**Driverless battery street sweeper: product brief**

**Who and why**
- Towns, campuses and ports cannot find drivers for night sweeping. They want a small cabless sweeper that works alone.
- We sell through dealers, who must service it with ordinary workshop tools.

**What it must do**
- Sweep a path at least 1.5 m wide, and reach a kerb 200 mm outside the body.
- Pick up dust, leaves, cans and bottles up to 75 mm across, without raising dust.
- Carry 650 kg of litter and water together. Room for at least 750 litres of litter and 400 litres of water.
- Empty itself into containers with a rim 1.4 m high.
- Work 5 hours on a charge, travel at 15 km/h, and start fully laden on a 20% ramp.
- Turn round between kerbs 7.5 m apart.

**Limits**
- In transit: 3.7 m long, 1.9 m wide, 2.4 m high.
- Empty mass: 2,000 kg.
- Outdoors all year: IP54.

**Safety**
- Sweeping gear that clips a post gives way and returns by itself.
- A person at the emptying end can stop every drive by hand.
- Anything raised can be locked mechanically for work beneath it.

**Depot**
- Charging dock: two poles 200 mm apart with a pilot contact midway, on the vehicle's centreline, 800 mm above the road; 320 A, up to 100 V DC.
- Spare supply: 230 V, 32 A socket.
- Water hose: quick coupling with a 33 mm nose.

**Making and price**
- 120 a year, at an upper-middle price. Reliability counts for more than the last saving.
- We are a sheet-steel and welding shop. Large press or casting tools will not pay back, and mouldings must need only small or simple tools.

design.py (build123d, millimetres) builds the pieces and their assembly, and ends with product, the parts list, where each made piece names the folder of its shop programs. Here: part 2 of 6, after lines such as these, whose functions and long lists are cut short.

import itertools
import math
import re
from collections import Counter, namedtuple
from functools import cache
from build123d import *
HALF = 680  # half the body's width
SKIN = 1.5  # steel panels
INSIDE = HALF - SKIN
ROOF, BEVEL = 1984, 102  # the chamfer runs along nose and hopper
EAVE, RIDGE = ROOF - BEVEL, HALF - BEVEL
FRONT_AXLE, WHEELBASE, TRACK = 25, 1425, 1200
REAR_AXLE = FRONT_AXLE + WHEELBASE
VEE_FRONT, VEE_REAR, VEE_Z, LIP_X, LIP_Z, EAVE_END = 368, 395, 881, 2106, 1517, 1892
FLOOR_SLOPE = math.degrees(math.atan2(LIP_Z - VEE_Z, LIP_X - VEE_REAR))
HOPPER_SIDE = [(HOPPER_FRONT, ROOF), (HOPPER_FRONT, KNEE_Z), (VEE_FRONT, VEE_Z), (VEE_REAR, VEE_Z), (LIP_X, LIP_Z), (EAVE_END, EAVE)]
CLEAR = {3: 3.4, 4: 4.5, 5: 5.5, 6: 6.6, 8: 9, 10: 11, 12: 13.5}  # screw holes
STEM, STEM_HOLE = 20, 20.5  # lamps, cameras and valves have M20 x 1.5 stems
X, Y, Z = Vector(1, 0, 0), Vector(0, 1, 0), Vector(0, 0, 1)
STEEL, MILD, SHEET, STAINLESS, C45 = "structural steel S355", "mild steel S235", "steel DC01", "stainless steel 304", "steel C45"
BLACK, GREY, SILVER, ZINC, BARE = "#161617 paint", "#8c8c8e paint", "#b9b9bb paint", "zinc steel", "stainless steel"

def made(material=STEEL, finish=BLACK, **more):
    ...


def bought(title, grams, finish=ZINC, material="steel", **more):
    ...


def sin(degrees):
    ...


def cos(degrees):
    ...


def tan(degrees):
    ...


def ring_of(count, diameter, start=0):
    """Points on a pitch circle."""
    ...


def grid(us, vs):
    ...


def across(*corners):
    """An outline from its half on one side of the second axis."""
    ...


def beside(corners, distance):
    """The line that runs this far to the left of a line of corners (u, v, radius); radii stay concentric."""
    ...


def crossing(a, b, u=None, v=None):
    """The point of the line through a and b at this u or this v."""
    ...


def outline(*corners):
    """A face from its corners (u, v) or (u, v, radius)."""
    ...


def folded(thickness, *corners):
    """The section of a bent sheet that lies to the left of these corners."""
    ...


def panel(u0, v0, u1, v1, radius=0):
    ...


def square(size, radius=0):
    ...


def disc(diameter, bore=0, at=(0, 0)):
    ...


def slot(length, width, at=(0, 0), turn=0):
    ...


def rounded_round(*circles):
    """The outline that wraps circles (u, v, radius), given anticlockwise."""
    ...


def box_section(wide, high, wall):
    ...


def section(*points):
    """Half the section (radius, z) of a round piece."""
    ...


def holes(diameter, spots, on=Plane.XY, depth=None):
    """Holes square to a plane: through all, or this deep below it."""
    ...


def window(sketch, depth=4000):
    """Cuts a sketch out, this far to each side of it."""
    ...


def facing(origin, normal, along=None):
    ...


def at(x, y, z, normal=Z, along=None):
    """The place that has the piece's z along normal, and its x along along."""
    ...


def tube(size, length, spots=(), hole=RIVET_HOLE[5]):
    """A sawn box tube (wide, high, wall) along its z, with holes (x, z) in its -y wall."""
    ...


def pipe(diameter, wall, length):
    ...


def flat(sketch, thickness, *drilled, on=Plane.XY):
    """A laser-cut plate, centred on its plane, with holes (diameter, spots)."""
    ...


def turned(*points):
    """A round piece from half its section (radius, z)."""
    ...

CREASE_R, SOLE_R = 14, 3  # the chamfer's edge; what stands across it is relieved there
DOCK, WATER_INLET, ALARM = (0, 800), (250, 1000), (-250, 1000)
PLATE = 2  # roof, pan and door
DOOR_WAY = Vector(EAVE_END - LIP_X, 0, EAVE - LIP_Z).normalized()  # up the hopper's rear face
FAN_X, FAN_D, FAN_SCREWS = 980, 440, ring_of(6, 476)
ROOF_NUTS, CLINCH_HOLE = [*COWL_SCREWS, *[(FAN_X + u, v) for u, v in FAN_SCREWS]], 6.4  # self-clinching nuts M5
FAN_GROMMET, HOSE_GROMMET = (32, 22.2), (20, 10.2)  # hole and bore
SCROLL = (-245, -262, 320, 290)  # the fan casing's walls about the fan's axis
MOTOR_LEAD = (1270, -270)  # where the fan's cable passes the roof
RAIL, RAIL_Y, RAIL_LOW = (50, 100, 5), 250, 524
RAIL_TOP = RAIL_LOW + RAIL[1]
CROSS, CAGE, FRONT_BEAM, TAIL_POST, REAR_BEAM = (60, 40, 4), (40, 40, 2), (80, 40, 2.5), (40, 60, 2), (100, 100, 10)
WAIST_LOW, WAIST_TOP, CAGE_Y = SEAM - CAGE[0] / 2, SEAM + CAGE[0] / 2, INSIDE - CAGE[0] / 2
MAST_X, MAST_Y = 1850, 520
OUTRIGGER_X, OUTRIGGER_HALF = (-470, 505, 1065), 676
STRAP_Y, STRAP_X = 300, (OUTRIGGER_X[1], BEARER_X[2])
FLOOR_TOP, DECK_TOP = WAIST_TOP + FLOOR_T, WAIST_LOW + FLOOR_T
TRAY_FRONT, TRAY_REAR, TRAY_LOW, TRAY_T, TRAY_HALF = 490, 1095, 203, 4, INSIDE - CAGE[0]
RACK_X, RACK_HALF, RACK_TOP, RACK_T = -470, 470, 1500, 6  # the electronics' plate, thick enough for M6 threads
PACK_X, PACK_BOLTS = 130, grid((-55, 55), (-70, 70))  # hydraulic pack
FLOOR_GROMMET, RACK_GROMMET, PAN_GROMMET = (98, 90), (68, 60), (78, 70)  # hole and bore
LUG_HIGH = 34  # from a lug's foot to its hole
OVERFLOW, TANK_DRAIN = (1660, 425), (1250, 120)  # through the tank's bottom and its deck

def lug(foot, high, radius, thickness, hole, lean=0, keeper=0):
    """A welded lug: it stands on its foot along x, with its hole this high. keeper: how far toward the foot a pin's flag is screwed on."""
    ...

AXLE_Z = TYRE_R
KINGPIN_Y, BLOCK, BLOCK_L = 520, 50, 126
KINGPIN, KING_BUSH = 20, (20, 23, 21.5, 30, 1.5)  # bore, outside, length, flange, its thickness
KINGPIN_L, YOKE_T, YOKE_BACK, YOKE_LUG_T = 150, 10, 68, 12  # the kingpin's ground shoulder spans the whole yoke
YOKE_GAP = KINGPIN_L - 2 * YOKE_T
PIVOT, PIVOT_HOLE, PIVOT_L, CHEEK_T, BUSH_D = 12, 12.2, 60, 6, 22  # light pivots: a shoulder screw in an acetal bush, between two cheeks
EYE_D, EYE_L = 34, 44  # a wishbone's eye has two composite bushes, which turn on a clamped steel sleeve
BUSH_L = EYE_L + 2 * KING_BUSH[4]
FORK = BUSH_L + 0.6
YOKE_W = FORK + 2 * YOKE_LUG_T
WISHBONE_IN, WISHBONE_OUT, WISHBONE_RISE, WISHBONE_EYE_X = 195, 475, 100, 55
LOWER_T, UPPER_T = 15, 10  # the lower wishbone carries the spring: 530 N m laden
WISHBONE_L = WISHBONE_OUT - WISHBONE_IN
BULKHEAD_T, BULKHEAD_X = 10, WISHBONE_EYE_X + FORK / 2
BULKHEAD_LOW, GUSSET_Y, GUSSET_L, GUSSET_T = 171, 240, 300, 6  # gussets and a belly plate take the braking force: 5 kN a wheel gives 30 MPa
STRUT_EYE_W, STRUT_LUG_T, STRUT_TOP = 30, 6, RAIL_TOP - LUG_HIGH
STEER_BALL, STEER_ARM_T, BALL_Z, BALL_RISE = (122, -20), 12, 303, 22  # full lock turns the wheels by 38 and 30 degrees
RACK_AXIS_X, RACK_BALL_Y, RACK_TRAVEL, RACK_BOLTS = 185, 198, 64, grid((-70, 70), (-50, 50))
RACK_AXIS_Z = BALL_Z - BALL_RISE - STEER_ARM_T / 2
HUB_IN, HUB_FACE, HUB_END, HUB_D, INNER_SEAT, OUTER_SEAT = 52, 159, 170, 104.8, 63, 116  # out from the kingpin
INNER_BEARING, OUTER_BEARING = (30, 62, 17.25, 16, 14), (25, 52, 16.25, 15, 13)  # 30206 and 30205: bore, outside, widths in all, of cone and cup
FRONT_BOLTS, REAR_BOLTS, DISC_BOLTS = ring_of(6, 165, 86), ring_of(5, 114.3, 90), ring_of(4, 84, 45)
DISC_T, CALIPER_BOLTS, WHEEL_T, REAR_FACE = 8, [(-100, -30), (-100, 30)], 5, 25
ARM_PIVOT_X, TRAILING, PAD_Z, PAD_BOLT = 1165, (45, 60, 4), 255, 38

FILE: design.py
ARM_PIVOT_Z = PAD_Z - TRAILING[1] / 2
# The rear axle's frame swings and rolls on one ball in the middle; a Panhard rod holds it sideways
LINK_BALL, LINK_BALL_W, LINK_EYE_D, LINK_EYE_W, LINK_EYE_HIGH, ARM_BRACKET_T = 29, 26, 50, 19, 38, 10
ARM_BEAM, ARM_BEAM_HALF = (60, 80, 5), 280
ARM_FRONT = ARM_PIVOT_X + LINK_EYE_HIGH + ARM_BEAM[0]
PANHARD_X, PANHARD_Y, PANHARD_TAB = 1775, (-RAIL_Y, 330), 55  # its ends on the left arm and on the frame
PANHARD_Z = PAD_Z + STEER_ARM_T + BALL_RISE
CRUSH_SLEEVE = (20, 3.5)  # the axle's bolts clamp through these, not through the hollow arm


@made()
def make_axle_bulkhead():
    half, low, high = RAIL_Y + RAIL[0] / 2, AXLE_Z - WISHBONE_RISE, AXLE_Z + WISHBONE_RISE
    with BuildPart() as bulkhead:
        extrude(outline(*across((GUSSET_Y + 14, BULKHEAD_LOW, 10), (GUSSET_Y + 14, high + 30, 40), (half, RAIL_LOW - 30, 20), (half, RAIL_LOW))), BULKHEAD_T / 2, both=True)
        window(slot(260, 80, (0, high + 40)))
        holes(PIVOT_HOLE, grid((-WISHBONE_IN, WISHBONE_IN), (low, high)))
        holes(10, [(y, RACK_AXIS_Z + z) for y, z in RACK_BOLTS])
    return bulkhead.part


@made()
def make_axle_gusset():
    """From the front bulkhead's face, forward along the rail."""
    return flat(outline((0, RAIL_LOW), (-GUSSET_L, RAIL_LOW), (-GUSSET_L, RAIL_LOW - 15, 5), (-25, BULKHEAD_LOW + 10, 5), (0, BULKHEAD_LOW + 10)), GUSSET_T, on=Plane.XZ)


@made()
def make_belly_plate():
    return flat(panel(-BULKHEAD_X, -WISHBONE_IN, BULKHEAD_X, WISHBONE_IN), GUSSET_T, (30, [(PACK_X + u - FRONT_AXLE, v) for u, v in PACK_BOLTS[:2]]))  # a driver reaches the pack's screws


def wishbone_outline():
    """From the outer pivot at the origin, inward along y."""
    return outline(*across((EYE_L / 2 - 1, EYE_D / 2), (EYE_L / 2 - 1, 28, 10), (74, 85, 40), (76, WISHBONE_L - EYE_D / 2), (35, WISHBONE_L - EYE_D / 2), (25, WISHBONE_L - 80, 20)))


@made()
def make_lower_wishbone():
    return flat(wishbone_outline(), LOWER_T)


@made()
def make_upper_wishbone():
    return flat(wishbone_outline(), UPPER_T, (104, [(0, 112)]))


def eye(bore):
    with BuildPart() as piece:
        extrude(disc(EYE_D, bore), EYE_L / 2, both=True)
        chamfer(piece.edges().filter_by(GeomType.CIRCLE), 0.5)
    return piece.part


@made()
def make_eye():
    return eye(KING_BUSH[1])


def pivot_sleeve(length):
    with BuildPart() as sleeve:
        extrude(disc(KING_BUSH[0] - 0.02, 12.5), length / 2, both=True)
        chamfer(sleeve.edges().filter_by(GeomType.CIRCLE), 0.5)
    return sleeve.part


@made(C45, "ground steel")
def make_inner_sleeve():
    return pivot_sleeve(2 * BULKHEAD_X)


@made(C45, "ground steel")
def make_outer_sleeve():
    return pivot_sleeve(FORK)


@made("acetal (POM)", "white plastic")
def make_pivot_bush():
    with BuildPart() as bush:
        extrude(disc(BUSH_D + 0.1, PIVOT_HOLE), BUSH_L / 2, both=True)
        chamfer(bush.edges().filter_by(GeomType.CIRCLE), 0.6)
    return bush.part


@made()
def make_strut_lug():
    return lug(46, LUG_HIGH, 18, STRUT_LUG_T, PIVOT_HOLE)


@made()
def make_yoke():
    """The kingpin is z; the yoke opens toward +x."""
    half = YOKE_GAP / 2
    with BuildPart() as yoke:
        extrude(Plane.XZ * folded(YOKE_T, (YOKE_W, -half), (-YOKE_BACK, -half, 2 * YOKE_T), (-YOKE_BACK, half, 2 * YOKE_T), (YOKE_W, half)), YOKE_W / 2, both=True)
        extrude(slot(300, YOKE_W, (YOKE_W / 2 - 150, 0)), 100, both=True, mode=Mode.INTERSECT)
        holes(KINGPIN + 0.2, [(0, 0)])
    return yoke.part


YOKE_LUG_FOOT = YOKE_BACK - 2 * YOKE_T  # from the kingpin to the bend
YOKE_LUG_AT = YOKE_LUG_FOOT / 2


@made()
def make_yoke_lug():
    return lug(YOKE_LUG_FOOT, WISHBONE_RISE - YOKE_GAP / 2 - YOKE_T, 18, YOKE_LUG_T, PIVOT_HOLE, KINGPIN_Y - WISHBONE_OUT - YOKE_LUG_AT)


def block(wide):
    with BuildPart() as piece:
        Box(BLOCK, wide, BLOCK_L)
        holes(KING_BUSH[1], [(0, 0)])
    return piece.part


@made()
def make_pivot_block():
    return block(FORK)


@made()
def make_knuckle_block():
    with BuildPart() as knuckle:
        add(block(BLOCK))
        holes(STUB_SHANK, [(0, 0)], Plane.YZ)
    return knuckle.part


STUB_THREAD = OUTER_SEAT + OUTER_BEARING[2] + 2, 161  # M20 x 1.5
STUB_SHANK = 36  # it passes through the block and is welded on both sides; the kingpin passes through it


def stub_blank():
    root, (start, end), shank = BLOCK / 2, STUB_THREAD, STUB_SHANK / 2 - 0.05
    return turned((0, -root - 5), (shank - 1, -root - 5), (shank, -root - 4), (shank, root), (22, root), (22, 44), (20, 46), (20, INNER_SEAT - 1), (19, INNER_SEAT), (14.99, INNER_SEAT), (14.99, 84), (12.49, 108),
                  (12.49, start - 3.5), (12, start - 3), (8.8, start - 3), (8.8, start), (10, start), (10, end - 1.2), (8.8, end), (0, end))


@made("alloy steel 42CrMo4")
def make_stub_axle():
    with BuildPart() as stub:
        add(stub_blank())
        holes(KING_BUSH[1], [(0, 0)], Plane.XZ)
    return stub.part


@made(C45, "steel")
def make_bearing_spacer():
    # Faced to the measured hub for 0.05 of end play, so that the nut is tightened fully
    low, high = INNER_SEAT + INNER_BEARING[3], OUTER_SEAT + OUTER_BEARING[2] - OUTER_BEARING[3]
    return turned((15.6, low), (18.5, low), (19, low + 0.5), (19, high - 12), (16, high), (13.1, high), (12.6, high - 0.5), (12.6, high - 6), (15.1, high - 10), (15.1, low + 0.5))


@made()
def make_steering_arm():
    root = BLOCK / 2 + 1
    return flat(rounded_round((root, -20, 1), (*STEER_BALL, 18), (root, 20, 1)), STEER_ARM_T, (PIVOT_HOLE, [STEER_BALL]))


@made()
def make_caliper_plate():
    return flat(outline((-BLOCK / 2, -40), (-BLOCK / 2, 40), (-118, 48, 16), (-118, -48, 16)), 10, (CLEAR[10], CALIPER_BOLTS))


@made(C45)
def make_front_hub():
    # Its face takes the wheel: six M12 on a 165 circle, bore 105
    inner, outer, barrel, shoulder = INNER_BEARING[1] / 2, OUTER_BEARING[1] / 2, HUB_D / 2, INNER_SEAT + INNER_BEARING[2]
    with BuildPart() as hub:
        revolve(section((inner + 1, HUB_IN), (barrel - 1, HUB_IN), (barrel, HUB_IN + 1), (barrel, HUB_FACE - 19), (barrel + 5, HUB_FACE - 14), (96, HUB_FACE - 14), (97, HUB_FACE - 13), (97, HUB_FACE - 1), (96, HUB_FACE),
                        (barrel, HUB_FACE), (barrel, HUB_END - 1), (barrel - 1, HUB_END), (outer + 1, HUB_END), (outer, HUB_END - 1), (outer, OUTER_SEAT), (23, OUTER_SEAT), (23, shoulder), (inner, shoulder), (inner, HUB_IN + 1)), Axis.Z)
        holes(12, FRONT_BOLTS)
        holes(8, DISC_BOLTS, facing((0, 0, HUB_IN), -Z), 20)
    return hub.part


def trailing_arm(end):
    reach = REAR_AXLE - ARM_FRONT
    with BuildPart() as arm:
        extrude(box_section(*TRAILING), end - ARM_FRONT)
        holes(CRUSH_SLEEVE[0] + 0.2, [(0, reach - PAD_BOLT), (0, reach + PAD_BOLT)], Plane.XZ)
    return arm.part


@made()
def make_trailing_arm_left():
    return trailing_arm(PANHARD_X - 30)


@made()
def make_trailing_arm_right():
    return trailing_arm(REAR_AXLE + 60)


@made()
def make_arm_beam():
    return tube(ARM_BEAM, 2 * ARM_BEAM_HALF)


@made()
def make_panhard_tab():
    return flat(panel(-20, -18, PANHARD_TAB + 30, 18, 8), STEER_ARM_T, (PIVOT_HOLE, [(0, 0)]))


@made()
def make_panhard_hanger():
    return tube(HANGER, RAIL_LOW - REAR_BEAM[1] - PAD_Z - STEER_ARM_T)


@made()
def make_crush_sleeve():
    return pipe(*CRUSH_SLEEVE, TRAILING[1])


@made()
def make_arm_bracket():
    low, top = ARM_PIVOT_Z - 12, WAIST_LOW - 8
    return flat(outline((TRAY_REAR, top), (TRAY_REAR, low), (ARM_PIVOT_X + 28, ARM_PIVOT_Z - 42, 26), (ARM_PIVOT_X + 28, ARM_PIVOT_Z + 40, 60), (TRAY_REAR + 30, top, 10)),
                ARM_BRACKET_T, (KINGPIN + 0.2, [(ARM_PIVOT_X, ARM_PIVOT_Z)]), on=Plane.XZ)


BRUSH, SWING_AXIS = Vector(-896, -610, 0), Vector(-560, -520, 0)
REACH = (BRUSH - SWING_AXIS).length
BRUSH_ARM = at(*SWING_AXIS, Z, (BRUSH - SWING_AXIS).normalized())  # its +y is outboard
BRUSH_D, BRUSH_TOP_D, BRUSH_LOW, BRUSH_TOP, BRUSH_DISC = 500, 250, 125, 256, 15
SWING_Z, SWING_OUT, SWING_IN = 512, 18, 25
LINK, LINK_L = (45, 30, 2.5), 220
LINK_RISES = (7, 10)  # the links are out of parallel, so the brush tilts 5 degrees onto its leading edge as it comes down
LINK_RISE, UPPER_PIN, HEAD_PIN_STEP = LINK_RISES[1], (58, 359), 65
HEAD_PINS = [(UPPER_PIN[0] + LINK_L * cos(LINK_RISE), UPPER_PIN[1] + LINK_L * sin(LINK_RISE) - down) for down in (HEAD_PIN_STEP, 0)]
POST_PINS = [(u - LINK_L * cos(rise), z - LINK_L * sin(rise)) for (u, z), rise in zip(HEAD_PINS, LINK_RISES)]
BRUSH_DROP, BRUSH_PRESS = 26, 38  # degrees of the upper link: to the road, and 50 mm further for dips and wear
TAB_T, TAB_HOLE, TAB_R = 6, 10.2, 12  # tabs for the actuators' forks
LIFT_TOP, LINK_TAB, LINK_TAB_HIGH = (88, 640), 100, 14
LIFT_FOOT = tuple(Vector(POST_PINS[1]) + Vector(LINK_TAB, LINK[1] / 2 + LINK_TAB_HIGH).rotate(Axis.Z, LINK_RISE))[:2]
# The lift actuator hangs in two slots and only pulls: run out by 67, it leaves the brush on the road under its own 130 N, free to sink 50 and rise 60
BRUSH_FLOAT, FLOAT_WAY = 50, (Vector(LIFT_TOP) - Vector(LIFT_FOOT)).normalized()
SWING_LEVER, SWING_LEVER_Z, SWING_ANCHOR_X = (28, 96), 564, -335
# The swing actuator's pin lies in two slots against a gas spring: at 270 N on the guard ring the arm folds in by up to 33 degrees, and comes back
BREAKAWAY, BREAKAWAY_L, SLOT_W = 60, 210, 10.4
HEAD_Z, HEAD_T, GUARD_R, GUARD_ROD, GUARD_ARC, JET_AT = 304, 6, 142, 12, 290, 105
GEARBOX, GEARBOX_BOLTS = 90, ring_of(4, 104, 45)
SHAFT, KEY, KEY_DEPTH, DRIVE_HUB_L, DRIVE_HUB_T, DRIVE_HUB_BOLTS = 20, 6, 2.8, 48, 8, ring_of(4, 84, 45)
HANGER = (40, 60, 4)


@made()
def make_brush_hanger():
    return tube(HANGER, RAIL_TOP - SWING_Z + 45)


@made()
def make_post_cheek():
    low, high, foot = SWING_Z - BLOCK_L / 2 + 8, SWING_Z + BLOCK_L / 2 - 8, POST_PINS[0][1] - 22
    (u, z), (top_u, top, _) = LIFT_TOP, Vector(LIFT_TOP) + FLOAT_WAY * BRUSH_FLOAT
    with BuildPart() as cheek:
        extrude(Plane.XZ * outline((-18, low, 5), (34, low, 8), (34, foot, 20), (84, foot, 20), (84, high - 60, 60), (u + 20, z, 60), (top_u + 15, top + 13, 12), (top_u - 17, top + 13, 12), (46, high, 8), (-18, high, 5)), CHEEK_T / 2, both=True)
        holes(PIVOT_HOLE, POST_PINS, Plane.XZ)
        window(Plane.XZ * slot(BRUSH_FLOAT + SLOT_W, SLOT_W, ((u + top_u) / 2, (z + top) / 2), math.degrees(math.atan2(top - z, top_u - u))))
    return cheek.part


@made()
def make_lift_tab():
    return lug(50, LINK_TAB_HIGH, TAB_R, TAB_T, TAB_HOLE)


@made()
def make_actuator_tab():
    return lug(36, LUG_HIGH, TAB_R, TAB_T, TAB_HOLE)


@made()
def make_swing_anchor():
    """Two of these lie one above the other; the actuator's pin is the origin, and the rail lies toward y."""
    with BuildPart() as anchor:
        extrude(outline((-18, LUG_HIGH), (-18, -18, 16), (BREAKAWAY_L + 18, -18, 16), (BREAKAWAY_L + 18, LUG_HIGH)), CHEEK_T / 2, both=True)
        window(slot(BREAKAWAY + SLOT_W, SLOT_W, (BREAKAWAY / 2, 0)))
        holes(TAB_HOLE, [(BREAKAWAY_L, 0)])
    return anchor.part


@made()
def make_swing_lever():
    return lug(46, SWING_LEVER[1] - FORK / 2 - CHEEK_T, TAB_R, TAB_T, TAB_HOLE, SWING_LEVER[0] - 20)


def link(length):
    with BuildPart() as member:
        extrude(Plane.XY.offset(-17) * box_section(*LINK), length + 34)
        holes(BUSH_D, [(0, 0), (0, length)], Plane.YZ)
    return member.part


@made()
def make_brush_link():
    return link(LINK_L)


@made()
def make_head_cheek():
    u, top = HEAD_PINS[1]
    return flat(outline((u - 21, HEAD_Z), (u + 21, HEAD_Z), (u + 21, top + 21, 20), (u - 21, top + 21, 20)), CHEEK_T, (PIVOT_HOLE, HEAD_PINS), on=Plane.XZ)


@made()
def make_head_plate():
    half = [(-98, 45, 8), (-130, 80, 8), (-76, 136, 8), (0, 62, 30), (60, 55, 15), (60, 22, 8), (JET_AT + 22, 22, 20)]
    return flat(outline(*half, *[(u, -v, r) for u, v, r in reversed(half)]), HEAD_T, (42, [(0, 0)]), (CLEAR[8], GEARBOX_BOLTS), (STEM_HOLE, [(JET_AT, 0)]))


@made(MILD)
def make_guard_ring():
    with BuildPart() as guard:
        revolve(Rot(0, 0, -GUARD_ARC / 2) * Plane.XZ.location * disc(GUARD_ROD, at=(GUARD_R, 0)), Axis.Z, GUARD_ARC)
    return guard.part


@made(STEEL, ZINC)
def make_drive_hub():
    # For a 20 mm shaft with a 6 mm key to DIN 6885, four M8 in the flange
    bore, low = SHAFT / 2, DRIVE_HUB_T - DRIVE_HUB_L
    with BuildPart() as hub:
        revolve(section((bore + 0.5, low), (21.4, low), (22.4, low + 1), (22.4, 0), (54, 0), (55, 1), (55, DRIVE_HUB_T - 1), (54, DRIVE_HUB_T), (bore + 0.5, DRIVE_HUB_T), (bore, DRIVE_HUB_T - 0.5), (bore, low + 0.5)), Axis.Z)
        window(panel(0, -KEY / 2, bore + KEY_DEPTH, KEY / 2))
        holes(8, DRIVE_HUB_BOLTS)
    return hub.part


# ---- Nozzle and duct
DUCT_X, DUCT_D, DUCT_WALL, DUCT_LOW, THROAT_L = 385, 168, 2, 570, 48
HOSE_WALL, CUFF = 4, 40
PAN_Z, SEAL_T, SQUEEZE, FLANGE_T = 1040, 10, 3, 4  # the hopper's flat bottom, and the foam seals
DUCT_TOP = PAN_Z - SEAL_T + SQUEEZE - FLANGE_T
HOOD_HALF, HOOD_TOP, HOOD_END_T = 352, 235, 10
NOZZLE_DROP, FLOAT = 100, 45  # to the road; the slot of the actuator's bolt, in which the nozzle rides up on its wheels
SADDLE_T = 6
HOOD_LINE = [(476, 150), (476, HOOD_TOP, 5), (292, HOOD_TOP, 5), (292, NOZZLE_DROP + 90)]  # a can passes under the front lip
SKID, SKID_END, SKID_NOSE = 12, 385, 45  # over the road; the wheels lead, and meet a step of 40 before the skids do
LITTER_FLAP_T, LITTER_GAP, FINGERS, FLAP_T = 4, 20, 11, 5
CASTOR_D, CASTOR_X, BRIDGE_T = 100, 345, 6
CASTOR_Z = NOZZLE_DROP + CASTOR_D / 2
# The nozzle trails on three parallel links from the front axle's bulkhead: two low ones, and a high one on the right
NOZZLE_LINK_L, NOZZLE_LINK_Y, NOZZLE_LINK_Z, NOZZLE_RISE, NOZZLE_SWING = 240, 150, (210, 365), 20, 29
NOZZLE_LINK_X = FRONT_AXLE + BULKHEAD_X + BULKHEAD_T + LUG_HIGH
NOZZLE_REACH = Vector(cos(NOZZLE_RISE), 0, sin(NOZZLE_RISE)) * NOZZLE_LINK_L
NOZZLE_DOWN = round(NOZZLE_RISE - math.degrees(math.asin((NOZZLE_REACH.Z - NOZZLE_DROP) / NOZZLE_LINK_L)), 1)  # the links' swing to the road
NOZZLE_RAM_X, NOZZLE_RAM_Y, NOZZLE_RAM_L = 436, -NOZZLE_LINK_Y, 242
FLAP_SCREWS, HOOD_JETS = [(y, 168) for y in (-300, -100, 100, 300)], [(420, -290), (420, 290)]
LITTER_SCREWS = [(y, 208) for y, _ in FLAP_SCREWS]


@made()
def make_nozzle_bridge():
    half = RAIL_Y + RAIL[0] / 2 - 10
    return flat(panel(-112, -half, 89, half, 10), BRIDGE_T, (DUCT_D + 0.2, [(0, 0)]))


@made(STAINLESS, BARE)
def make_duct():
    return pipe(DUCT_D, DUCT_WALL, DUCT_TOP - DUCT_LOW)


@made(STAINLESS, BARE)
def make_duct_flange():
    return flat(disc(DUCT_D + 52, DUCT_D - 2 * DUCT_WALL), FLANGE_T)


@made("foam", "black")
def make_duct_seal():
    return flat(disc(DUCT_D + 44, DUCT_D), SEAL_T)


@made(STAINLESS, BARE)
def make_throat():
    return pipe(DUCT_D, DUCT_WALL, THROAT_L)


HOSE_LOW = HOOD_TOP + THROAT_L
HOSE_L, HOSE_D, CLAMP_W = DUCT_LOW - HOSE_LOW, DUCT_D + 2 * HOSE_WALL, 12
HOSE_TITLE = f"polyurethane stretch hose with a spring wire helix and two soft cuffs, bore {DUCT_D}, {HOSE_L} to {HOSE_L + 180} between the cuffs"


@bought(HOSE_TITLE, 600, "dark grey rubber", "TPU")
def make_suction_hose():
    # Its folds and its wire helix are left out
    return pipe(HOSE_D, HOSE_WALL, HOSE_L)


@bought(HOSE_TITLE, 100, "dark grey rubber", "TPU")
def make_hose_cuff():
    return pipe(HOSE_D, HOSE_WALL + 0.2, CUFF)


@bought("worm-drive hose clip 160 to 180, 12 wide, stainless", 55, BARE, STAINLESS)
def make_hose_clip():
    with BuildPart() as clip:
        extrude(disc(HOSE_D + 1.2, HOSE_D - 0.4), CLAMP_W / 2, both=True)
        extrude(panel(HOSE_D / 2, -12, HOSE_D / 2 + 10, 12, 3), CLAMP_W / 2, both=True)
    return clip.part


@made(STAINLESS, BARE)
def make_nozzle_hood():
    with BuildPart() as hood:
        extrude(Plane.XZ * folded(PLATE, *HOOD_LINE), HOOD_HALF, both=True)
        holes(DUCT_D - 2 * DUCT_WALL, [(DUCT_X, 0)], Plane.XY.offset(HOOD_TOP), 5)
        holes(STEM_HOLE, HOOD_JETS, Plane.XY.offset(HOOD_TOP), 5)
        holes(CLINCH_HOLE, FLAP_SCREWS, Plane.YZ.offset(HOOD_LINE[0][0]), 5)
        holes(CLINCH_HOLE, LITTER_SCREWS, Plane.YZ.offset(HOOD_LINE[3][0] + PLATE), 5)
    return hood.part


@made(STAINLESS, BARE)
def make_nozzle_end():
    (rear, _), *top, (front, _) = HOOD_LINE
    sole = NOZZLE_DROP + SKID
    return flat(outline((rear, sole, 10), *top, (front, NOZZLE_DROP + SKID_NOSE, 10), (SKID_END, sole, 60)), HOOD_END_T, (10, [(CASTOR_X, CASTOR_Z)]), on=Plane.XZ)


@made("rubber", "black rubber")
def make_nozzle_flap():
    return flat(panel(-HOOD_HALF, NOZZLE_DROP + 3, HOOD_HALF, 182, 3), FLAP_T, (6, FLAP_SCREWS), on=Plane.YZ)


@made("rubber", "black rubber")
def make_litter_flap():
    # It narrows the mouth to 27 m/s for grit; its fingers bend back for a can or a bottle
    half, low, lip = HOOD_HALF - 2, NOZZLE_DROP + LITTER_GAP, HOOD_LINE[3][1]
    with BuildPart() as flap:
        extrude(Plane.YZ * panel(-half, low, half, LITTER_SCREWS[0][1] + 14, 3), LITTER_FLAP_T / 2, both=True)
        for k in range(1, FINGERS):
            window(Plane.YZ * slot(2 * (lip - low), 2, (2 * half * k / FINGERS - half, low), 90))
        holes(6, LITTER_SCREWS, Plane.YZ)
    return flap.part


@made(STAINLESS, BARE)
def make_flap_strip():
    return flat(panel(-HOOD_HALF, 156, HOOD_HALF, 180, 3), PLATE, (CLEAR[5], FLAP_SCREWS), on=Plane.YZ)


@made(STAINLESS, BARE)
def make_nozzle_tab():
    high = RAIL_TOP - LUG_HIGH - NOZZLE_RAM_L - HOOD_TOP - SADDLE_T
    with BuildPart() as tab:
        extrude(rounded_round((-29, 1, 1), (29, 1, 1), (0, high, TAB_R + 2)), TAB_T / 2, both=True)
        window(slot(FLOAT + SLOT_W, SLOT_W, (0, high - FLOAT / 2), 90))
    return tab.part


@made(STAINLESS, BARE)
def make_nozzle_saddle():
    return flat(panel(-82, 92, 82, 235, 10), SADDLE_T)


def nozzle_cheek(pins):
    """It stands on the saddle, with a hole for each of these links."""
    heights = [z + NOZZLE_REACH.Z - HOOD_TOP - SADDLE_T for z in pins]
    return flat(rounded_round((-29, 1, 1), (29, 1, 1), (0, heights[-1], 18)), CHEEK_T, (PIVOT_HOLE, [(0, z) for z in heights]))


@made(STAINLESS, BARE)
def make_low_cheek():
    return nozzle_cheek(NOZZLE_LINK_Z[:1])


@made(STAINLESS, BARE)
def make_high_cheek():
    return nozzle_cheek(NOZZLE_LINK_Z)


@made()
def make_nozzle_link():
    return link(NOZZLE_LINK_L)


@made()
def make_link_lug():
    return lug(60, LUG_HIGH, 18, CHEEK_T, PIVOT_HOLE)


# ---- Water
TANK_FRONT, TANK_REAR, TANK_HALF, TANK_WALL, TANK_R = STRAP_X[0] + 20, STRAP_X[1] - 20, 482, 8, 24
TANK_LINE = [(TANK_REAR, DECK_TOP), (TANK_REAR, 1354), (830, 1010), (TANK_FRONT, 1010), (TANK_FRONT, DECK_TOP)]
TANK_RIB_W, TANK_RIB_DEEP, TANK_RIB_FLANK, TANK_RIB_R = 40, 40, 15, 16  # sunk ribs keep the walls from bulging; the flank is in degrees
TANK_RIBS = [(180, 410), (280, 535, 790), (), (), ()]  # across each wall, this far from its first corner
FLUTE_W, FLUTE_DEEP, FLUTE_X, FLUTE_END = 56, 20, range(640, 1601, 240), 60  # upright ribs in the sides end this far from floor and top
FLUTE_RIM_R, FLUTE_SOLE_R = 15, 10
TANK_OUTLET, TANK_GAUGE, TANK_INLET = (400, DECK_TOP + 55), (-200, DECK_TOP + 55), WATER_INLET  # (y, z) in its front and its rear wall
STANDPIPE, STANDPIPE_Z = (40, 3), (400, 1295)  # vent and overflow, to the road: 50 l/min back up 0.01 bar


def tank_wall(start, end, radius, ribs):
    """A wall's first corner, and the corners of its ribs."""
    way, sole = (Vector(end) - Vector(start)).normalized(), TANK_RIB_W / 2
    mouth = sole + TANK_RIB_DEEP * tan(TANK_RIB_FLANK)
    rib = across((-mouth, 0, TANK_R), (-sole, TANK_RIB_DEEP, TANK_RIB_R))
    return [(*start, radius), *[(*tuple(Vector(start) + way * (along + u) + Z.cross(way) * v)[:2], r) for along in ribs for u, v, r in rib]]


@cache
def tank_body(inward):
    walls = zip(TANK_LINE, TANK_LINE[1:] + TANK_LINE[:1], (TANK_R, TANK_R, 200, TANK_R, TANK_R), TANK_RIBS)
    corners = [corner for wall in walls for corner in tank_wall(*wall)]
    grown = 2 * inward * tan(45 - TANK_RIB_FLANK / 2)
    with BuildPart() as body:
        extrude(Plane.XZ * outline(*beside([corners[-1], *corners, corners[0]], inward)[1:-1]), TANK_HALF - inward, both=True)
        fillet([e for e in body.edges() if abs(e.center().Y) > 1], TANK_R - 4 - inward)
        for x, side in grid(FLUTE_X, (-1, 1)):
            high = crossing(*TANK_LINE[1:3], u=max(x, TANK_LINE[2][0]))[1] - DECK_TOP
            wall = facing((x, side * (TANK_HALF - inward), DECK_TOP + high / 2), Y * -side, Z)
            extrude(wall * slot(high - 2 * FLUTE_END + grown, FLUTE_W + grown), FLUTE_DEEP, taper=TANK_RIB_FLANK, mode=Mode.SUBTRACT)
        for depth, radius in ((0, FLUTE_RIM_R - inward), (FLUTE_DEEP, FLUTE_SOLE_R + inward)):
            level = [f for f in body.faces().filter_by(Axis.Y) if abs(abs(f.center().Y) - TANK_HALF + inward + depth) < 0.01]
            fillet([e for f in level for wire in (f.inner_wires() or f.wires()) for e in wire.edges()], radius)
    return body.part


@made("HDPE", "white plastic")
def make_water_tank():
    with BuildPart() as tank:
        add(tank_body(0))
        add(tank_body(TANK_WALL), mode=Mode.SUBTRACT)
        holes(25, [TANK_OUTLET, TANK_GAUGE], facing((TANK_FRONT, 0, 0), X, Y).offset(20), 30)
        holes(25, [TANK_INLET], facing((TANK_REAR, 0, 0), X, Y), 20)
        holes(25, [TANK_DRAIN], Plane.XY.offset(DECK_TOP + 20), 30)
        holes(STANDPIPE[0], [OVERFLOW], Plane.XY.offset(DECK_TOP + 20), 30)
    return tank.part


@made("HDPE", "black plastic")
def make_standpipe():
    return pipe(*STANDPIPE, STANDPIPE_Z[1] - STANDPIPE_Z[0])


@made(MILD)
def make_tank_strap():
    rear, top, valley, front, foot = TANK_LINE
    with BuildPart() as strap:
        extrude(Plane.XZ * folded(3, (STRAP_X[0] - 20, DECK_TOP), (*foot, 7), (*front, TANK_R), (*valley, 200), (*top, TANK_R), (*rear, 7), (STRAP_X[1] + 20, DECK_TOP)), 25, both=True)
        holes(CLEAR[8], [(x, 0) for x in STRAP_X])
    return strap.part


# ---- Mast and carriage
POST, SLEEVE, CARRIAGE_BEAM = (80, 80, 6), (100, 100, 5), (80, 60, 4)
POST_TOP, SLEEVE_LOW, SLEEVE_TOP, PAD_L, LIFT = 1270, RAIL_LOW + 12, 1285, 50, 390
RAM_PIN, RAM_EYE_W, RAM_FORK, RAM_LUG_T, RAM_CLOSED = 20, 25, 26, 10, 575
LIFT_RAM_Y, LIFT_RAM_L = 380, RAM_CLOSED + 5
CARRIAGE_BEAM_LOW = RAIL_LOW + 2 * LUG_HIGH + LIFT_RAM_L
TIP_AXIS, TIP, TIP_FOOT, TIP_EYE = (MAST_X, 1360), 68, (1710, 688), (1490, 1228)
TIP_PIN, TIP_BUSH, EAR_T, HOPPER_CHEEK_T = 30, (30, 34, 26, 42, 2), 8, 6
FLAG_T, RAM_KEEPER, TIP_KEEPER = 6, 23, 32  # a flag, welded to each pin, is screwed to the lug this far from it
BOSS_D, BOSS_L = 54, SLEEVE[0] - 2 * TIP_BUSH[4] - 0.6
BRACKET_LEAN = 44
MAST_GUSSET, MAST_GUSSET_Y = (200, 80, 10), RAIL_Y + 10  # long, deep, thick; it stands under the rail's outer half
REST_X, REST_Y, BUFFER_H = OUTRIGGER_X[1], 600, 30
REST_POST, REST_RIB = (40, 40, 4), (80, 40, 2.5)
# For work under the raised hopper, a bolt goes into each post below the carriage, and a prop swings up, past its centre, under the left rest
MAST_BOLT, MAST_BOLT_STROKE = 14, 35
MAST_BOLTS = grid((-MAST_Y, MAST_Y), (RAIL_LOW + LIFT - MAST_BOLT / 2 - 2,))
PROP, PROP_Z, PROP_L, PROP_HEEL, PROP_WASHER_T, PROP_STOP_T = (20, 30, 2.5), 975, 450, 50, 2, 8
PROP_X = REST_X - REST_POST[0] / 2 - PROP_WASHER_T - PROP[0] / 2 - 0.2
PROP_UP = round(90 + math.degrees(math.asin(REST_POST[1] / 2 / math.hypot(PROP_HEEL, PROP[1] / 2)) - math.atan2(PROP[1] / 2, PROP_HEEL)), 1)


@made()
def make_mast_gusset():
    """From the rear beam's face, forward under the rail, to which it passes the mast's moment."""
    long, deep, thick = MAST_GUSSET
    return flat(outline((0, 0), (-long, 0), (-long, -thick, 5), (-2 * thick, -deep, 5), (0, -deep)), thick, on=Plane.XZ)


@made()
def make_mast_post():
    # Its foot is welded through to the rear beam and dressed, so that the foot bush seats; the weld's bevel is not drawn
    with BuildPart() as post:
        extrude(box_section(*POST), POST_TOP - RAIL_LOW)
        holes(5, [(0, POST_TOP - RAIL_LOW - PAD_L / 2)], Plane.YZ)
        holes(MAST_BOLT + 2, [(0, MAST_BOLTS[0][1] - RAIL_LOW)], Plane.YZ.offset(POST[0] / 2), POST[2] + 1)
    return post.part


@made()
def make_mast_sleeve():
    with BuildPart() as sleeve:
        extrude(box_section(*SLEEVE), SLEEVE_TOP - SLEEVE_LOW)
        holes(8, [(0, PAD_L / 2)], Plane.YZ)
    return sleeve.part


MAST_BUSH_R, SLEEVE_BORE = SLEEVE[2] + 1, SLEEVE[0] - 2 * SLEEVE[2]
FOOT_BUSH, FOOT_BUSH_BORE, FOOT_BUSH_T, FOOT_BUSH_HOLE = SLEEVE_BORE - 0.3, POST[0] + 0.6, SLEEVE_LOW - RAIL_LOW, 8.3
HEAD_BUSH, HEAD_BUSH_BORE, HEAD_BUSH_T, HEAD_BUSH_SINK = SLEEVE_BORE - 0.6, POST[0] + 0.2, 6, 12.2
# The bushes are milled last, to the measured tubes. The left ones guide both ways and clear the sleeve's weld bead; the right ones float sideways, for the posts' spacing
POST_CORNER, BEAD_RELIEF, PAD_W, MAST_FLOAT = 9.5, (16, 2), 74, 3


def oblong(long, wide, radius):
    return panel(-long / 2, -wide / 2, long / 2, wide / 2, radius)


def bead_reliefs(size):
    """The middles of the grooves in both sides of a bush."""
    diameter, deep = BEAD_RELIEF
    return [(0, side * (size / 2 + diameter / 2 - deep)) for side in (-1, 1)]


def foot_bush(floats):
    with BuildPart() as bush:
        extrude(oblong(FOOT_BUSH, PAD_W if floats else FOOT_BUSH, MAST_BUSH_R), PAD_L)
        chamfer(bush.edges().group_by(Axis.Z)[-1], 1)
        if not floats:
            holes(BEAD_RELIEF[0], bead_reliefs(FOOT_BUSH))
        extrude(square(SLEEVE[0], 2 * SLEEVE[2]), -FOOT_BUSH_T)
        window(oblong(FOOT_BUSH_BORE, FOOT_BUSH_BORE + 2 * MAST_FLOAT * floats, POST_CORNER))
        holes(FOOT_BUSH_HOLE, [(0, PAD_L / 2)], Plane.YZ)
    return bush.part


@made("acetal (POM)", "white plastic")
def make_foot_bush():
    return foot_bush(False)


@made("acetal (POM)", "white plastic")
def make_floating_foot_bush():
    return foot_bush(True)


def head_bush(floats):
    with BuildPart() as bush:
        extrude(Plane.XY.offset(-PAD_L) * oblong(HEAD_BUSH, PAD_W if floats else HEAD_BUSH, MAST_BUSH_R), PAD_L + HEAD_BUSH_T)
        chamfer(bush.edges().group_by(Axis.Z)[-1], 2)
        if not floats:
            holes(BEAD_RELIEF[0], bead_reliefs(HEAD_BUSH))
        extrude(square(HEAD_BUSH_BORE, POST_CORNER), -PAD_L, mode=Mode.SUBTRACT)
        for side in (-1, 1):
            with Locations(at(side * HEAD_BUSH / 2, 0, -PAD_L / 2, X * side)):
                CounterSinkHole(CLEAR[5] / 2, HEAD_BUSH_SINK / 2, 6, 90)
    return bush.part


@made("acetal (POM)", "white plastic")
def make_head_bush():
    return head_bush(False)


@made("acetal (POM)", "white plastic")
def make_floating_head_bush():
    return head_bush(True)


@made()
def make_carriage_beam():
    return tube(CARRIAGE_BEAM, 2 * MAST_Y - SLEEVE[0])


@made()
def make_ram_lug():
    return lug(64, LUG_HIGH, 22, RAM_LUG_T, RAM_PIN + 0.2, keeper=RAM_KEEPER)


@made()
def make_tip_bracket():
    return lug(130, MAST_X - SLEEVE[0] / 2 - TIP_FOOT[0], 22, RAM_LUG_T, RAM_PIN + 0.2, BRACKET_LEAN, RAM_KEEPER)


@made()
def make_pivot_ear():
    return lug(76, TIP_AXIS[1] - CARRIAGE_BEAM_LOW - CARRIAGE_BEAM[1] - 8, 38, EAR_T, TIP_PIN + 0.2, keeper=TIP_KEEPER)


def plain_pin(diameter, grip):
    """Its flag lies on z = 0."""
    r, top, tip = diameter / 2 - 0.02, FLAG_T + 4, -grip - 3
    return turned((0, top), (r - 0.5, top), (r, top - 0.5), (r, tip + 2), (r - 1, tip), (0, tip))


def flag(diameter, keeper):
    return flat(rounded_round((0, 0, diameter / 2 + 7), (keeper, 0, 9)), FLAG_T, (diameter + 0.3, [(0, 0)]), (CLEAR[6], [(keeper, 0)]))


LONG_GRIP, SHORT_GRIP, TIP_GRIP = RAM_FORK + 2 * RAM_LUG_T, RAM_FORK + 2 * HOPPER_CHEEK_T, SLEEVE[0] + 2 * EAR_T


@made("alloy steel 42CrMo4", ZINC)
def make_long_ram_pin():
    return plain_pin(RAM_PIN, LONG_GRIP)


@made("alloy steel 42CrMo4", ZINC)
def make_short_ram_pin():
    return plain_pin(RAM_PIN, SHORT_GRIP)


@made("alloy steel 42CrMo4", ZINC)
def make_tip_pin():
    return plain_pin(TIP_PIN, TIP_GRIP)


@made(STEEL, ZINC)
def make_ram_pin_flag():
    return flag(RAM_PIN, RAM_KEEPER)


@made(STEEL, ZINC)
def make_tip_pin_flag():
    return flag(TIP_PIN, TIP_KEEPER)


@made()
def make_rest_post():
    with BuildPart() as post:
        add(tube(REST_POST, PAN_Z - BUFFER_H - 6 - WAIST_LOW))
        holes(PIVOT_HOLE, [(0, PROP_Z - WAIST_LOW)], Plane.YZ)
    return post.part


@made()
def make_rest_cap():
    return flat(square(44, 6), 6, (8, [(0, 0)]))


@made(STEEL, "yellow paint")
def make_prop():
    with BuildPart() as prop:
        extrude(Plane.XY.offset(-PROP_HEEL) * box_section(*PROP), PROP_HEEL + PROP_L)
        holes(PIVOT_HOLE, [(0, 0)], Plane.YZ)
    return prop.part


@made()
def make_prop_stop():
    """The stowed prop lies on its top edge; the raised prop's heel meets its face."""
    top = PROP_Z - PROP[1] / 2
    return flat(panel(PROP_X - PROP[0], top - 50, REST_X + 12, top, 3), PROP_STOP_T, on=Plane.XZ)


# ---- Inside the hopper
PAN_T, TUB_Y, TUB_T, DECK_Z, RISER_TOP = 3, 490, 2, 1640, 1450
FRAME_IN, FRAME_T = 40, 3  # the door's frame, in from the sides' rear edges
DOOR_PLANE = Plane(Vector(LIP_X, 0, LIP_Z) - Y.cross(DOOR_WAY) * FRAME_IN, x_dir=Y, z_dir=Y.cross(DOOR_WAY))  # its y runs up from the lip
MOUTH_HALF, MOUTH_LOW, MOUTH_TOP, DOOR_HINGE, DOOR_HINGE_Y = 465, 42, 478, 522, 340
DOOR_OFF, HAND_HOLE_D, HAND_HOLE_AT = SEAL_T - SQUEEZE, 150, 245
DOOR_RIB, HORN_RIB, STILE, DOOR_RIB_AT, DOOR_HORN_AT = (60, 25, 2), (100, 30, 4), (40, 30, 3), 60, 390  # the door's tubes, and how far up it they lie
ROOF_RIB_X, DECK_RIB_X = (210, 480, 700), (350, 860)  # against the fan's suction; the last one and the filters' wall carry the fan
RAMP_L = 400  # from the floor up to the door's sill: it stands at 44 degrees at full tip
DOOR_AXIS = DOOR_PLANE.from_local_coords((0, DOOR_HINGE, DOOR_OFF + PLATE + EYE_D / 2))
DOOR_EYE = DOOR_AXIS + Vector(-92, 0, -92)
DOOR_RAM_CLOSED = 375
FILTER_X, FILTER_T = round(DOOR_EYE.X) - DOOR_RAM_CLOSED - 4 - LUG_HIGH, 4  # rear face of the filters' wall
FILTER_D, FILTER_L, FILTERS = 240, 380, [(-230, 1775), (230, 1775)]
SCREEN_X, SCREEN_TOP, SCREEN_HALF = FILTER_X + FILTER_L, 1900, MOUTH_HALF - 10

SHAKER_Z, SHAKER_SCREWS = 1725, [(0, -45), (0, 45)]
FAN_HUB_Z, BLADE_H, BLADES, INLET_D, SCROLL_H, FAN_PLATE_T, FAN_MOTOR_BOLTS = 1971, 60, 9, 230, 86, 5, ring_of(4, 165, 45)
LEAD_HOLE = (1830, 612)  # in the pan, beside the tub, and over the tipping pin, so that tipping draws no cable
FAN_WAY, DOOR_WAYS = (MOTOR_LEAD[0], 1800), [(x, 1945) for x in (1530, 1560, 1590, 1620)]  # in the tub's walls; each is shut by a grommet, to keep the suction
PAN_FRONT, PAN_FLOOR = beside(HOPPER_SIDE[:3], 14), beside(HOPPER_SIDE[3:5], 4)


def pan_line(inward=0):
    line = [(PAN_FRONT[0][0], ROOF - PLATE), (*PAN_FRONT[1], 180), (*crossing(*PAN_FRONT[1:], v=PAN_Z), 45), (*crossing(*PAN_FLOOR, v=PAN_Z), 180), crossing(*PAN_FLOOR, u=LIP_X - 6)]
    return beside(line, inward)


def on_floor(x, y):
    """The underside of the hopper's sloping floor."""
    return facing((x, y, crossing(*PAN_FLOOR, u=x)[1]), (sin(FLOOR_SLOPE), 0, -cos(FLOOR_SLOPE)))


@made(STAINLESS)
def make_hopper_pan():
    with BuildPart() as pan:
        extrude(Plane.XZ * folded(PAN_T, *pan_line()), INSIDE, both=True)
        extrude(Plane.YZ * outline(*across((HALF, 0), (HALF, EAVE - 3), (RIDGE - 1, ROOF - PLATE, CREASE_R))), 2200, both=True, mode=Mode.INTERSECT)
        holes(DUCT_D - 2 * DUCT_WALL, [(DUCT_X, 0)])
        for side in (-1, 1):
            holes(PAN_GROMMET[0], [(0, 0)], on_floor(LEAD_HOLE[0], side * LEAD_HOLE[1]), 5)
    return pan.part


def tub_wall(hole, ways):
    front, *bottom, end = pan_line(PAN_T)
    low, high = [(p.X, p.Z) for p in (DOOR_PLANE.from_local_coords((0, v, -FRAME_T)) for v in (0, 500))]
    drop = lambda x: crossing(bottom[-1], end, u=x)[1] - crossing(low, high, u=x)[1]
    corner = crossing(low, high, u=LIP_X - drop(LIP_X) / (drop(LIP_X + 1) - drop(LIP_X)))
    return flat(outline(front, *bottom, corner, crossing(low, high, v=ROOF - PLATE)), TUB_T, (hole, ways), on=Plane.XZ)


@made(STAINLESS)
def make_tub_wall_left():
    return tub_wall(FAN_GROMMET[0], [FAN_WAY])


@made(STAINLESS)
def make_tub_wall_right():
    return tub_wall(HOSE_GROMMET[0], DOOR_WAYS)


@made(STAINLESS)
def make_door_frame():
    height = lambda z: (z - DOOR_PLANE.origin.Z) / DOOR_WAY.Z
    with BuildPart() as frame:
        extrude(outline(*across((INSIDE, 14.7), (INSIDE, height(EAVE - 2)), (RIDGE - 1.5, height(ROOF - PLATE), CREASE_R))), -FRAME_T)
        window(panel(-MOUTH_HALF, MOUTH_LOW, MOUTH_HALF, MOUTH_TOP, 20))
    return frame.part


def ramp_plane():
    """The ramp's top face, from the sill forward along x."""
    sill = DOOR_PLANE.from_local_coords((0, MOUTH_LOW, -FRAME_T - 0.1))
    floor = on_floor(sill.X - RAMP_L * cos(FLOOR_SLOPE), 0)
    way = floor.origin - floor.z_dir * (PAN_T + SKIN) - sill
    return Plane(sill, x_dir=way, z_dir=Y.cross(way)), way.length


@made(STAINLESS)
def make_sill_ramp():
    return flat(panel(0, TUB_T / 2 - TUB_Y, ramp_plane()[1], TUB_Y - TUB_T / 2), SKIN)


@made(STAINLESS)
def make_rest_rib():
    # It takes the rest's 2.9 kN, or the prop's, to the tub's wall and the side
    return tube(REST_RIB, INSIDE - TUB_Y - TUB_T / 2)


@made("foam", "black")
def make_door_seal():
    with BuildPart() as seal:
        extrude(panel(-MOUTH_HALF - 22, MOUTH_LOW - 20, MOUTH_HALF + 22, MOUTH_TOP + 22, 40), -SEAL_T)
        window(panel(-MOUTH_HALF - 2, MOUTH_LOW - 2, MOUTH_HALF + 2, MOUTH_TOP + 2, 22))
    return seal.part


@made(STAINLESS)
def make_hopper_door():
    half, top = MOUTH_HALF + 40, MOUTH_TOP + 25
    with BuildPart() as door:
        extrude(Plane.XZ.offset(-22) * folded(PLATE, (-half, 28), (-half, 0, 5), (half, 0, 5), (half, 28)), 22 - top)
        for side in (-1, 1):  # tongues under the hinge eyes
            extrude(panel(side * DOOR_HINGE_Y - EYE_L / 2, top - 1, side * DOOR_HINGE_Y + EYE_L / 2, DOOR_HINGE + 8), PLATE)
        holes(HAND_HOLE_D, [(0, HAND_HOLE_AT)])
    return door.part


@made(STAINLESS)
def make_door_rib():
    return tube(DOOR_RIB, 2 * MOUTH_HALF + 60)


@made(STAINLESS)
def make_horn_rib():
    return tube(HORN_RIB, 2 * DOOR_HINGE_Y - STILE[0])


@made(STAINLESS)
def make_door_stile():
    return tube(STILE, DOOR_HINGE - EYE_D / 2 - DOOR_RIB_AT - DOOR_RIB[0] / 2)


@made(STAINLESS)
def make_hopper_rib():
    return tube(CAGE, 2 * TUB_Y - TUB_T)


@made(STAINLESS)
def make_hinge_lug():
    return lug(36, DOOR_OFF + PLATE + EYE_D / 2, 16, 6, PIVOT_HOLE)


@made(STAINLESS)
def make_door_horn():
    eye = DOOR_PLANE.to_local_coords(DOOR_EYE)
    return lug(90, DOOR_OFF - eye.Z, 22, HOPPER_CHEEK_T, RAM_PIN + 0.2, eye.Y - DOOR_HORN_AT, RAM_KEEPER)


@made(STAINLESS)
def make_filter_deck():
    with BuildPart() as deck:
        extrude(panel(PAN_FRONT[0][0] + PAN_T, TUB_T / 2 - TUB_Y, SCREEN_X + SKIN, TUB_Y - TUB_T / 2), SKIN / 2, both=True)
        with BuildSketch() as slots:  # under the cartridges it is a screen of 0.14 m2, through which their dust falls
            with Locations(((FILTER_X + SCREEN_X) / 2, 0)), GridLocations(20, 190, 17, 4):
                SlotOverall(175, 12, rotation=90)
        window(slots.sketch)
    return deck.part


@made(STAINLESS)
def make_filter_wall():
    with BuildPart() as wall:
        extrude(Plane.YZ * panel(TUB_T / 2 - TUB_Y, DECK_Z + SKIN, TUB_Y - TUB_T / 2, ROOF - PLATE), -FILTER_T)
        holes(10.2, FILTERS, Plane.YZ)
        holes(72, [(y + u, z + v) for y, z in FILTERS for u, v in ring_of(4, 112, 45)], Plane.YZ)
    return wall.part


@made(STAINLESS)
def make_screen_header():
    """The leaf screen's frame: it closes the chamber above the screen and on both sides."""
    half, jamb, low = TUB_Y - TUB_T / 2, SCREEN_HALF + 2, DECK_Z + SKIN
    return flat(outline(*across((jamb, SCREEN_TOP + 2, 14), (jamb, low), (half, low), (half, ROOF - PLATE))), SKIN, on=Plane.YZ)


@made(STAINLESS, BARE)
def make_leaf_screen():
    half, notch = SCREEN_HALF, 15  # the notch passes the door cylinder's rod
    with BuildPart() as screen:
        extrude(Plane.YZ * outline(*across((half, DECK_Z + SKIN + 1), (half, SCREEN_TOP, 12), (notch, SCREEN_TOP, 4), (notch, DOOR_EYE.Z - 52, 12))), SKIN)
        holes(CLEAR[10], FILTERS, Plane.YZ)
        holes(CLEAR[6], [(y, SHAKER_Z + z) for y, z in SHAKER_SCREWS], Plane.YZ)
        with BuildSketch(Plane.YZ) as slots:
            with Locations(*grid((-400, -75, 75, 400), range(DECK_Z + 24, SCREEN_TOP - 14, 18))):
                SlotOverall(56, 12)
        extrude(slots.sketch, SKIN, mode=Mode.SUBTRACT)
    return screen.part


@made(STAINLESS)
def make_riser():
    with BuildPart() as riser:
        add(pipe(DUCT_D, DUCT_WALL, RISER_TOP - PAN_Z - PAN_T))
        for plane in (Plane.XZ, Plane.YZ):  # spray water that gathers in the hopper runs back down the duct
            holes(14, [(0, z) for z in (14, 50, 100)], plane)
    return riser.part


@made(STAINLESS)
def make_deflector():
    with BuildPart() as deflector:
        extrude(Plane.XZ * folded(3, (DUCT_X + 200, DECK_Z), (DUCT_X - 110, DECK_Z, 170), (DUCT_X - 110, RISER_TOP - 20)), 150, both=True)
    return deflector.part


@made(STAINLESS)
def make_hopper_cheek():
    with BuildPart() as cheek:
        extrude(Plane.XZ * rounded_round((*crossing(*beside(PAN_FLOOR, -5), u=1000), 10), (*TIP_EYE, 34), (*TIP_AXIS, 42), (*crossing(*beside(PAN_FLOOR, 0), u=1900), 10)), HOPPER_CHEEK_T / 2, both=True)
        window(Plane.XZ * outline(*PAN_FLOOR, (LIP_X, ROOF), (VEE_REAR, ROOF)))
        holes(RAM_PIN + 0.2, [TIP_EYE], Plane.XZ)
        holes(6, [(TIP_EYE[0], TIP_EYE[1] + RAM_KEEPER)], Plane.XZ)
        holes(BOSS_D + 0.4, [TIP_AXIS], Plane.XZ)
    return cheek.part


@made(STAINLESS)
def make_pivot_boss():
    with BuildPart() as boss:
        extrude(disc(BOSS_D, TIP_BUSH[1]), BOSS_L / 2, both=True)
        chamfer(boss.edges().filter_by(GeomType.CIRCLE), 0.8)
    return boss.part


def scroll_line():
    x0, y0, x1, y1 = SCROLL
    return [(x1 - PLATE - 1, y1), (x0, y1, 236), (x0, y0, 244), (x1, y0, 290), (x1, y1)]


@made(STAINLESS)
def make_fan_scroll():
    with BuildPart() as scroll:
        extrude(folded(PLATE, *scroll_line()), SCROLL_H, dir=Z)
    return scroll.part


@made(STAINLESS)
def make_inlet_plate():
    return flat(outline(*beside(scroll_line(), -4)[1:4], (SCROLL[2] + 4, SCROLL[3] + 4, 4)), PLATE, (INLET_D, [(0, 0)]))


INLET_RING, INLET_GAP = (INLET_D + 8, 4), 3  # it ends this far under the impeller's eye, so it can't rub however the casing is welded


@made(STAINLESS)
def make_inlet_ring():
    return pipe(*INLET_RING, FAN_HUB_Z - 3 - BLADE_H - PLATE - INLET_GAP - (ROOF - PLATE - SCROLL_H))


@made(STAINLESS, BARE)
def make_fan_plate():
    return flat(disc(500, 60), FAN_PLATE_T, (CLEAR[5], FAN_SCREWS), (CLEAR[8], FAN_MOTOR_BOLTS))


@bought(f"centrifugal fan wheel {FAN_D}, nine backward blades, stainless, hub 20 H7 with keyway, balanced to G6.3, 4200 rpm at most", 7900, BARE, STAINLESS)
def make_impeller():
    # At 3800 rpm it gives 4.7 kPa and 0.73 m3/s, for 4.8 kW; it turns anticlockwise, the way its casing widens
    low = -3 - BLADE_H
    with BuildPart() as wheel:
        extrude(disc(FAN_D), -3)
        extrude(Plane.XY.offset(low) * disc(FAN_D, INLET_D), -PLATE)
        for k in range(BLADES):
            extrude(Pos(0, 0, low) * Rot(0, 0, 360 * k / BLADES) * folded(3, (INLET_D / 2 + 4, 0), (164, -50, 160), (178, -123)), BLADE_H, dir=Z)
        revolve(section((0, DRIVE_HUB_T), (40, DRIVE_HUB_T), (40, -3), (22, -8), (22, DRIVE_HUB_T - DRIVE_HUB_L), (0, DRIVE_HUB_T - DRIVE_HUB_L)), Axis.Z)
        holes(SHAFT, [(0, 0)])
        window(panel(0, -KEY / 2, SHAFT / 2 + KEY_DEPTH, KEY / 2))
    return wheel.part


# ---- Electronics. Cases are (wide, high, deep), and hang on the rack at (y, z), in front (-1) or behind (1)
CASES = {"Driving computer": ((300, 230, 90), [(-240, 1355)], -1), "Vehicle controller": ((220, 110, 65), [(100, 1420)], -1), "Safety relay": ((110, 110, 95), [(340, 1420)], -1),
         "Fan inverter": ((220, 140, 90), [(-280, 1100)], -1), "Brush driver": ((130, 80, 45), [(30, 1030), (260, 1030)], -1), "Power box": ((340, 150, 120), [(-220, 860)], -1),
         "Converter": ((220, 110, 70), [(230, 860)], -1), "Charger": ((320, 220, 100), [(-200, 1300)], 1), "Backup battery": ((190, 160, 150), [(200, 1350)], 1),
         "Brake unit": ((160, 110, 110), [(200, 960)], 1), "Drive contactor": ((70, 80, 70), [(400, 1150)], -1)}
BOARD, BOARD_T, BOARD_AT, STANDOFF, PLUG_Z = (130, 90), 1.6, (190, 1215), 12, 8
BOARD_PLUGS = [((k - 3) * 15, v) for v in (-40, 40) for k in range(7)][:11]  # the pegs of its sockets
BOARD_HOLES, COVER_SCREWS = grid((-60, 60), (-40, 40)), [(-90, 0), (90, 0)]
RACK_WAYS = [(0, 1130), (40, 790)]
EAR = 4  # thickness of a case's ears


def case_holes(size):
    wide, high, _ = size
    return grid((-wide / 2 - 10, wide / 2 + 10), (15 - high / 2, high / 2 - 15) if high > 120 else (0,))


@made(MILD)
def make_electronics_rack():
    front = RACK_X - RACK_T / 2
    with BuildPart() as rack:
        extrude(Plane.XY.offset(FLOOR_TOP) * folded(RACK_T, (front + 70, RACK_HALF + 20), (front, RACK_HALF + 20, 13), (front, -RACK_HALF - 20, 13), (front + 70, -RACK_HALF - 20)), RACK_TOP - FLOOR_TOP, dir=Z)
        holes(6, [(y + u, z + v) for size, spots, _ in CASES.values() for y, z in spots for u, v in case_holes(size)], Plane.YZ)
        holes(6, [(BOARD_AT[0] + u, BOARD_AT[1] + v) for u, v in COVER_SCREWS], Plane.YZ)
        holes(4.2, [(BOARD_AT[0] + u, BOARD_AT[1] + v) for u, v in BOARD_HOLES], Plane.YZ)
        holes(RACK_GROMMET[0], RACK_WAYS, Plane.YZ)
    return rack.part


@made("FR4", "green plastic")
def make_io_board():
    with BuildPart() as board:
        extrude(panel(-BOARD[0] / 2, -BOARD[1] / 2, BOARD[0] / 2, BOARD[1] / 2), BOARD_T)
        holes(3.2, BOARD_HOLES)
        holes(3, BOARD_PLUGS)
    return board.part
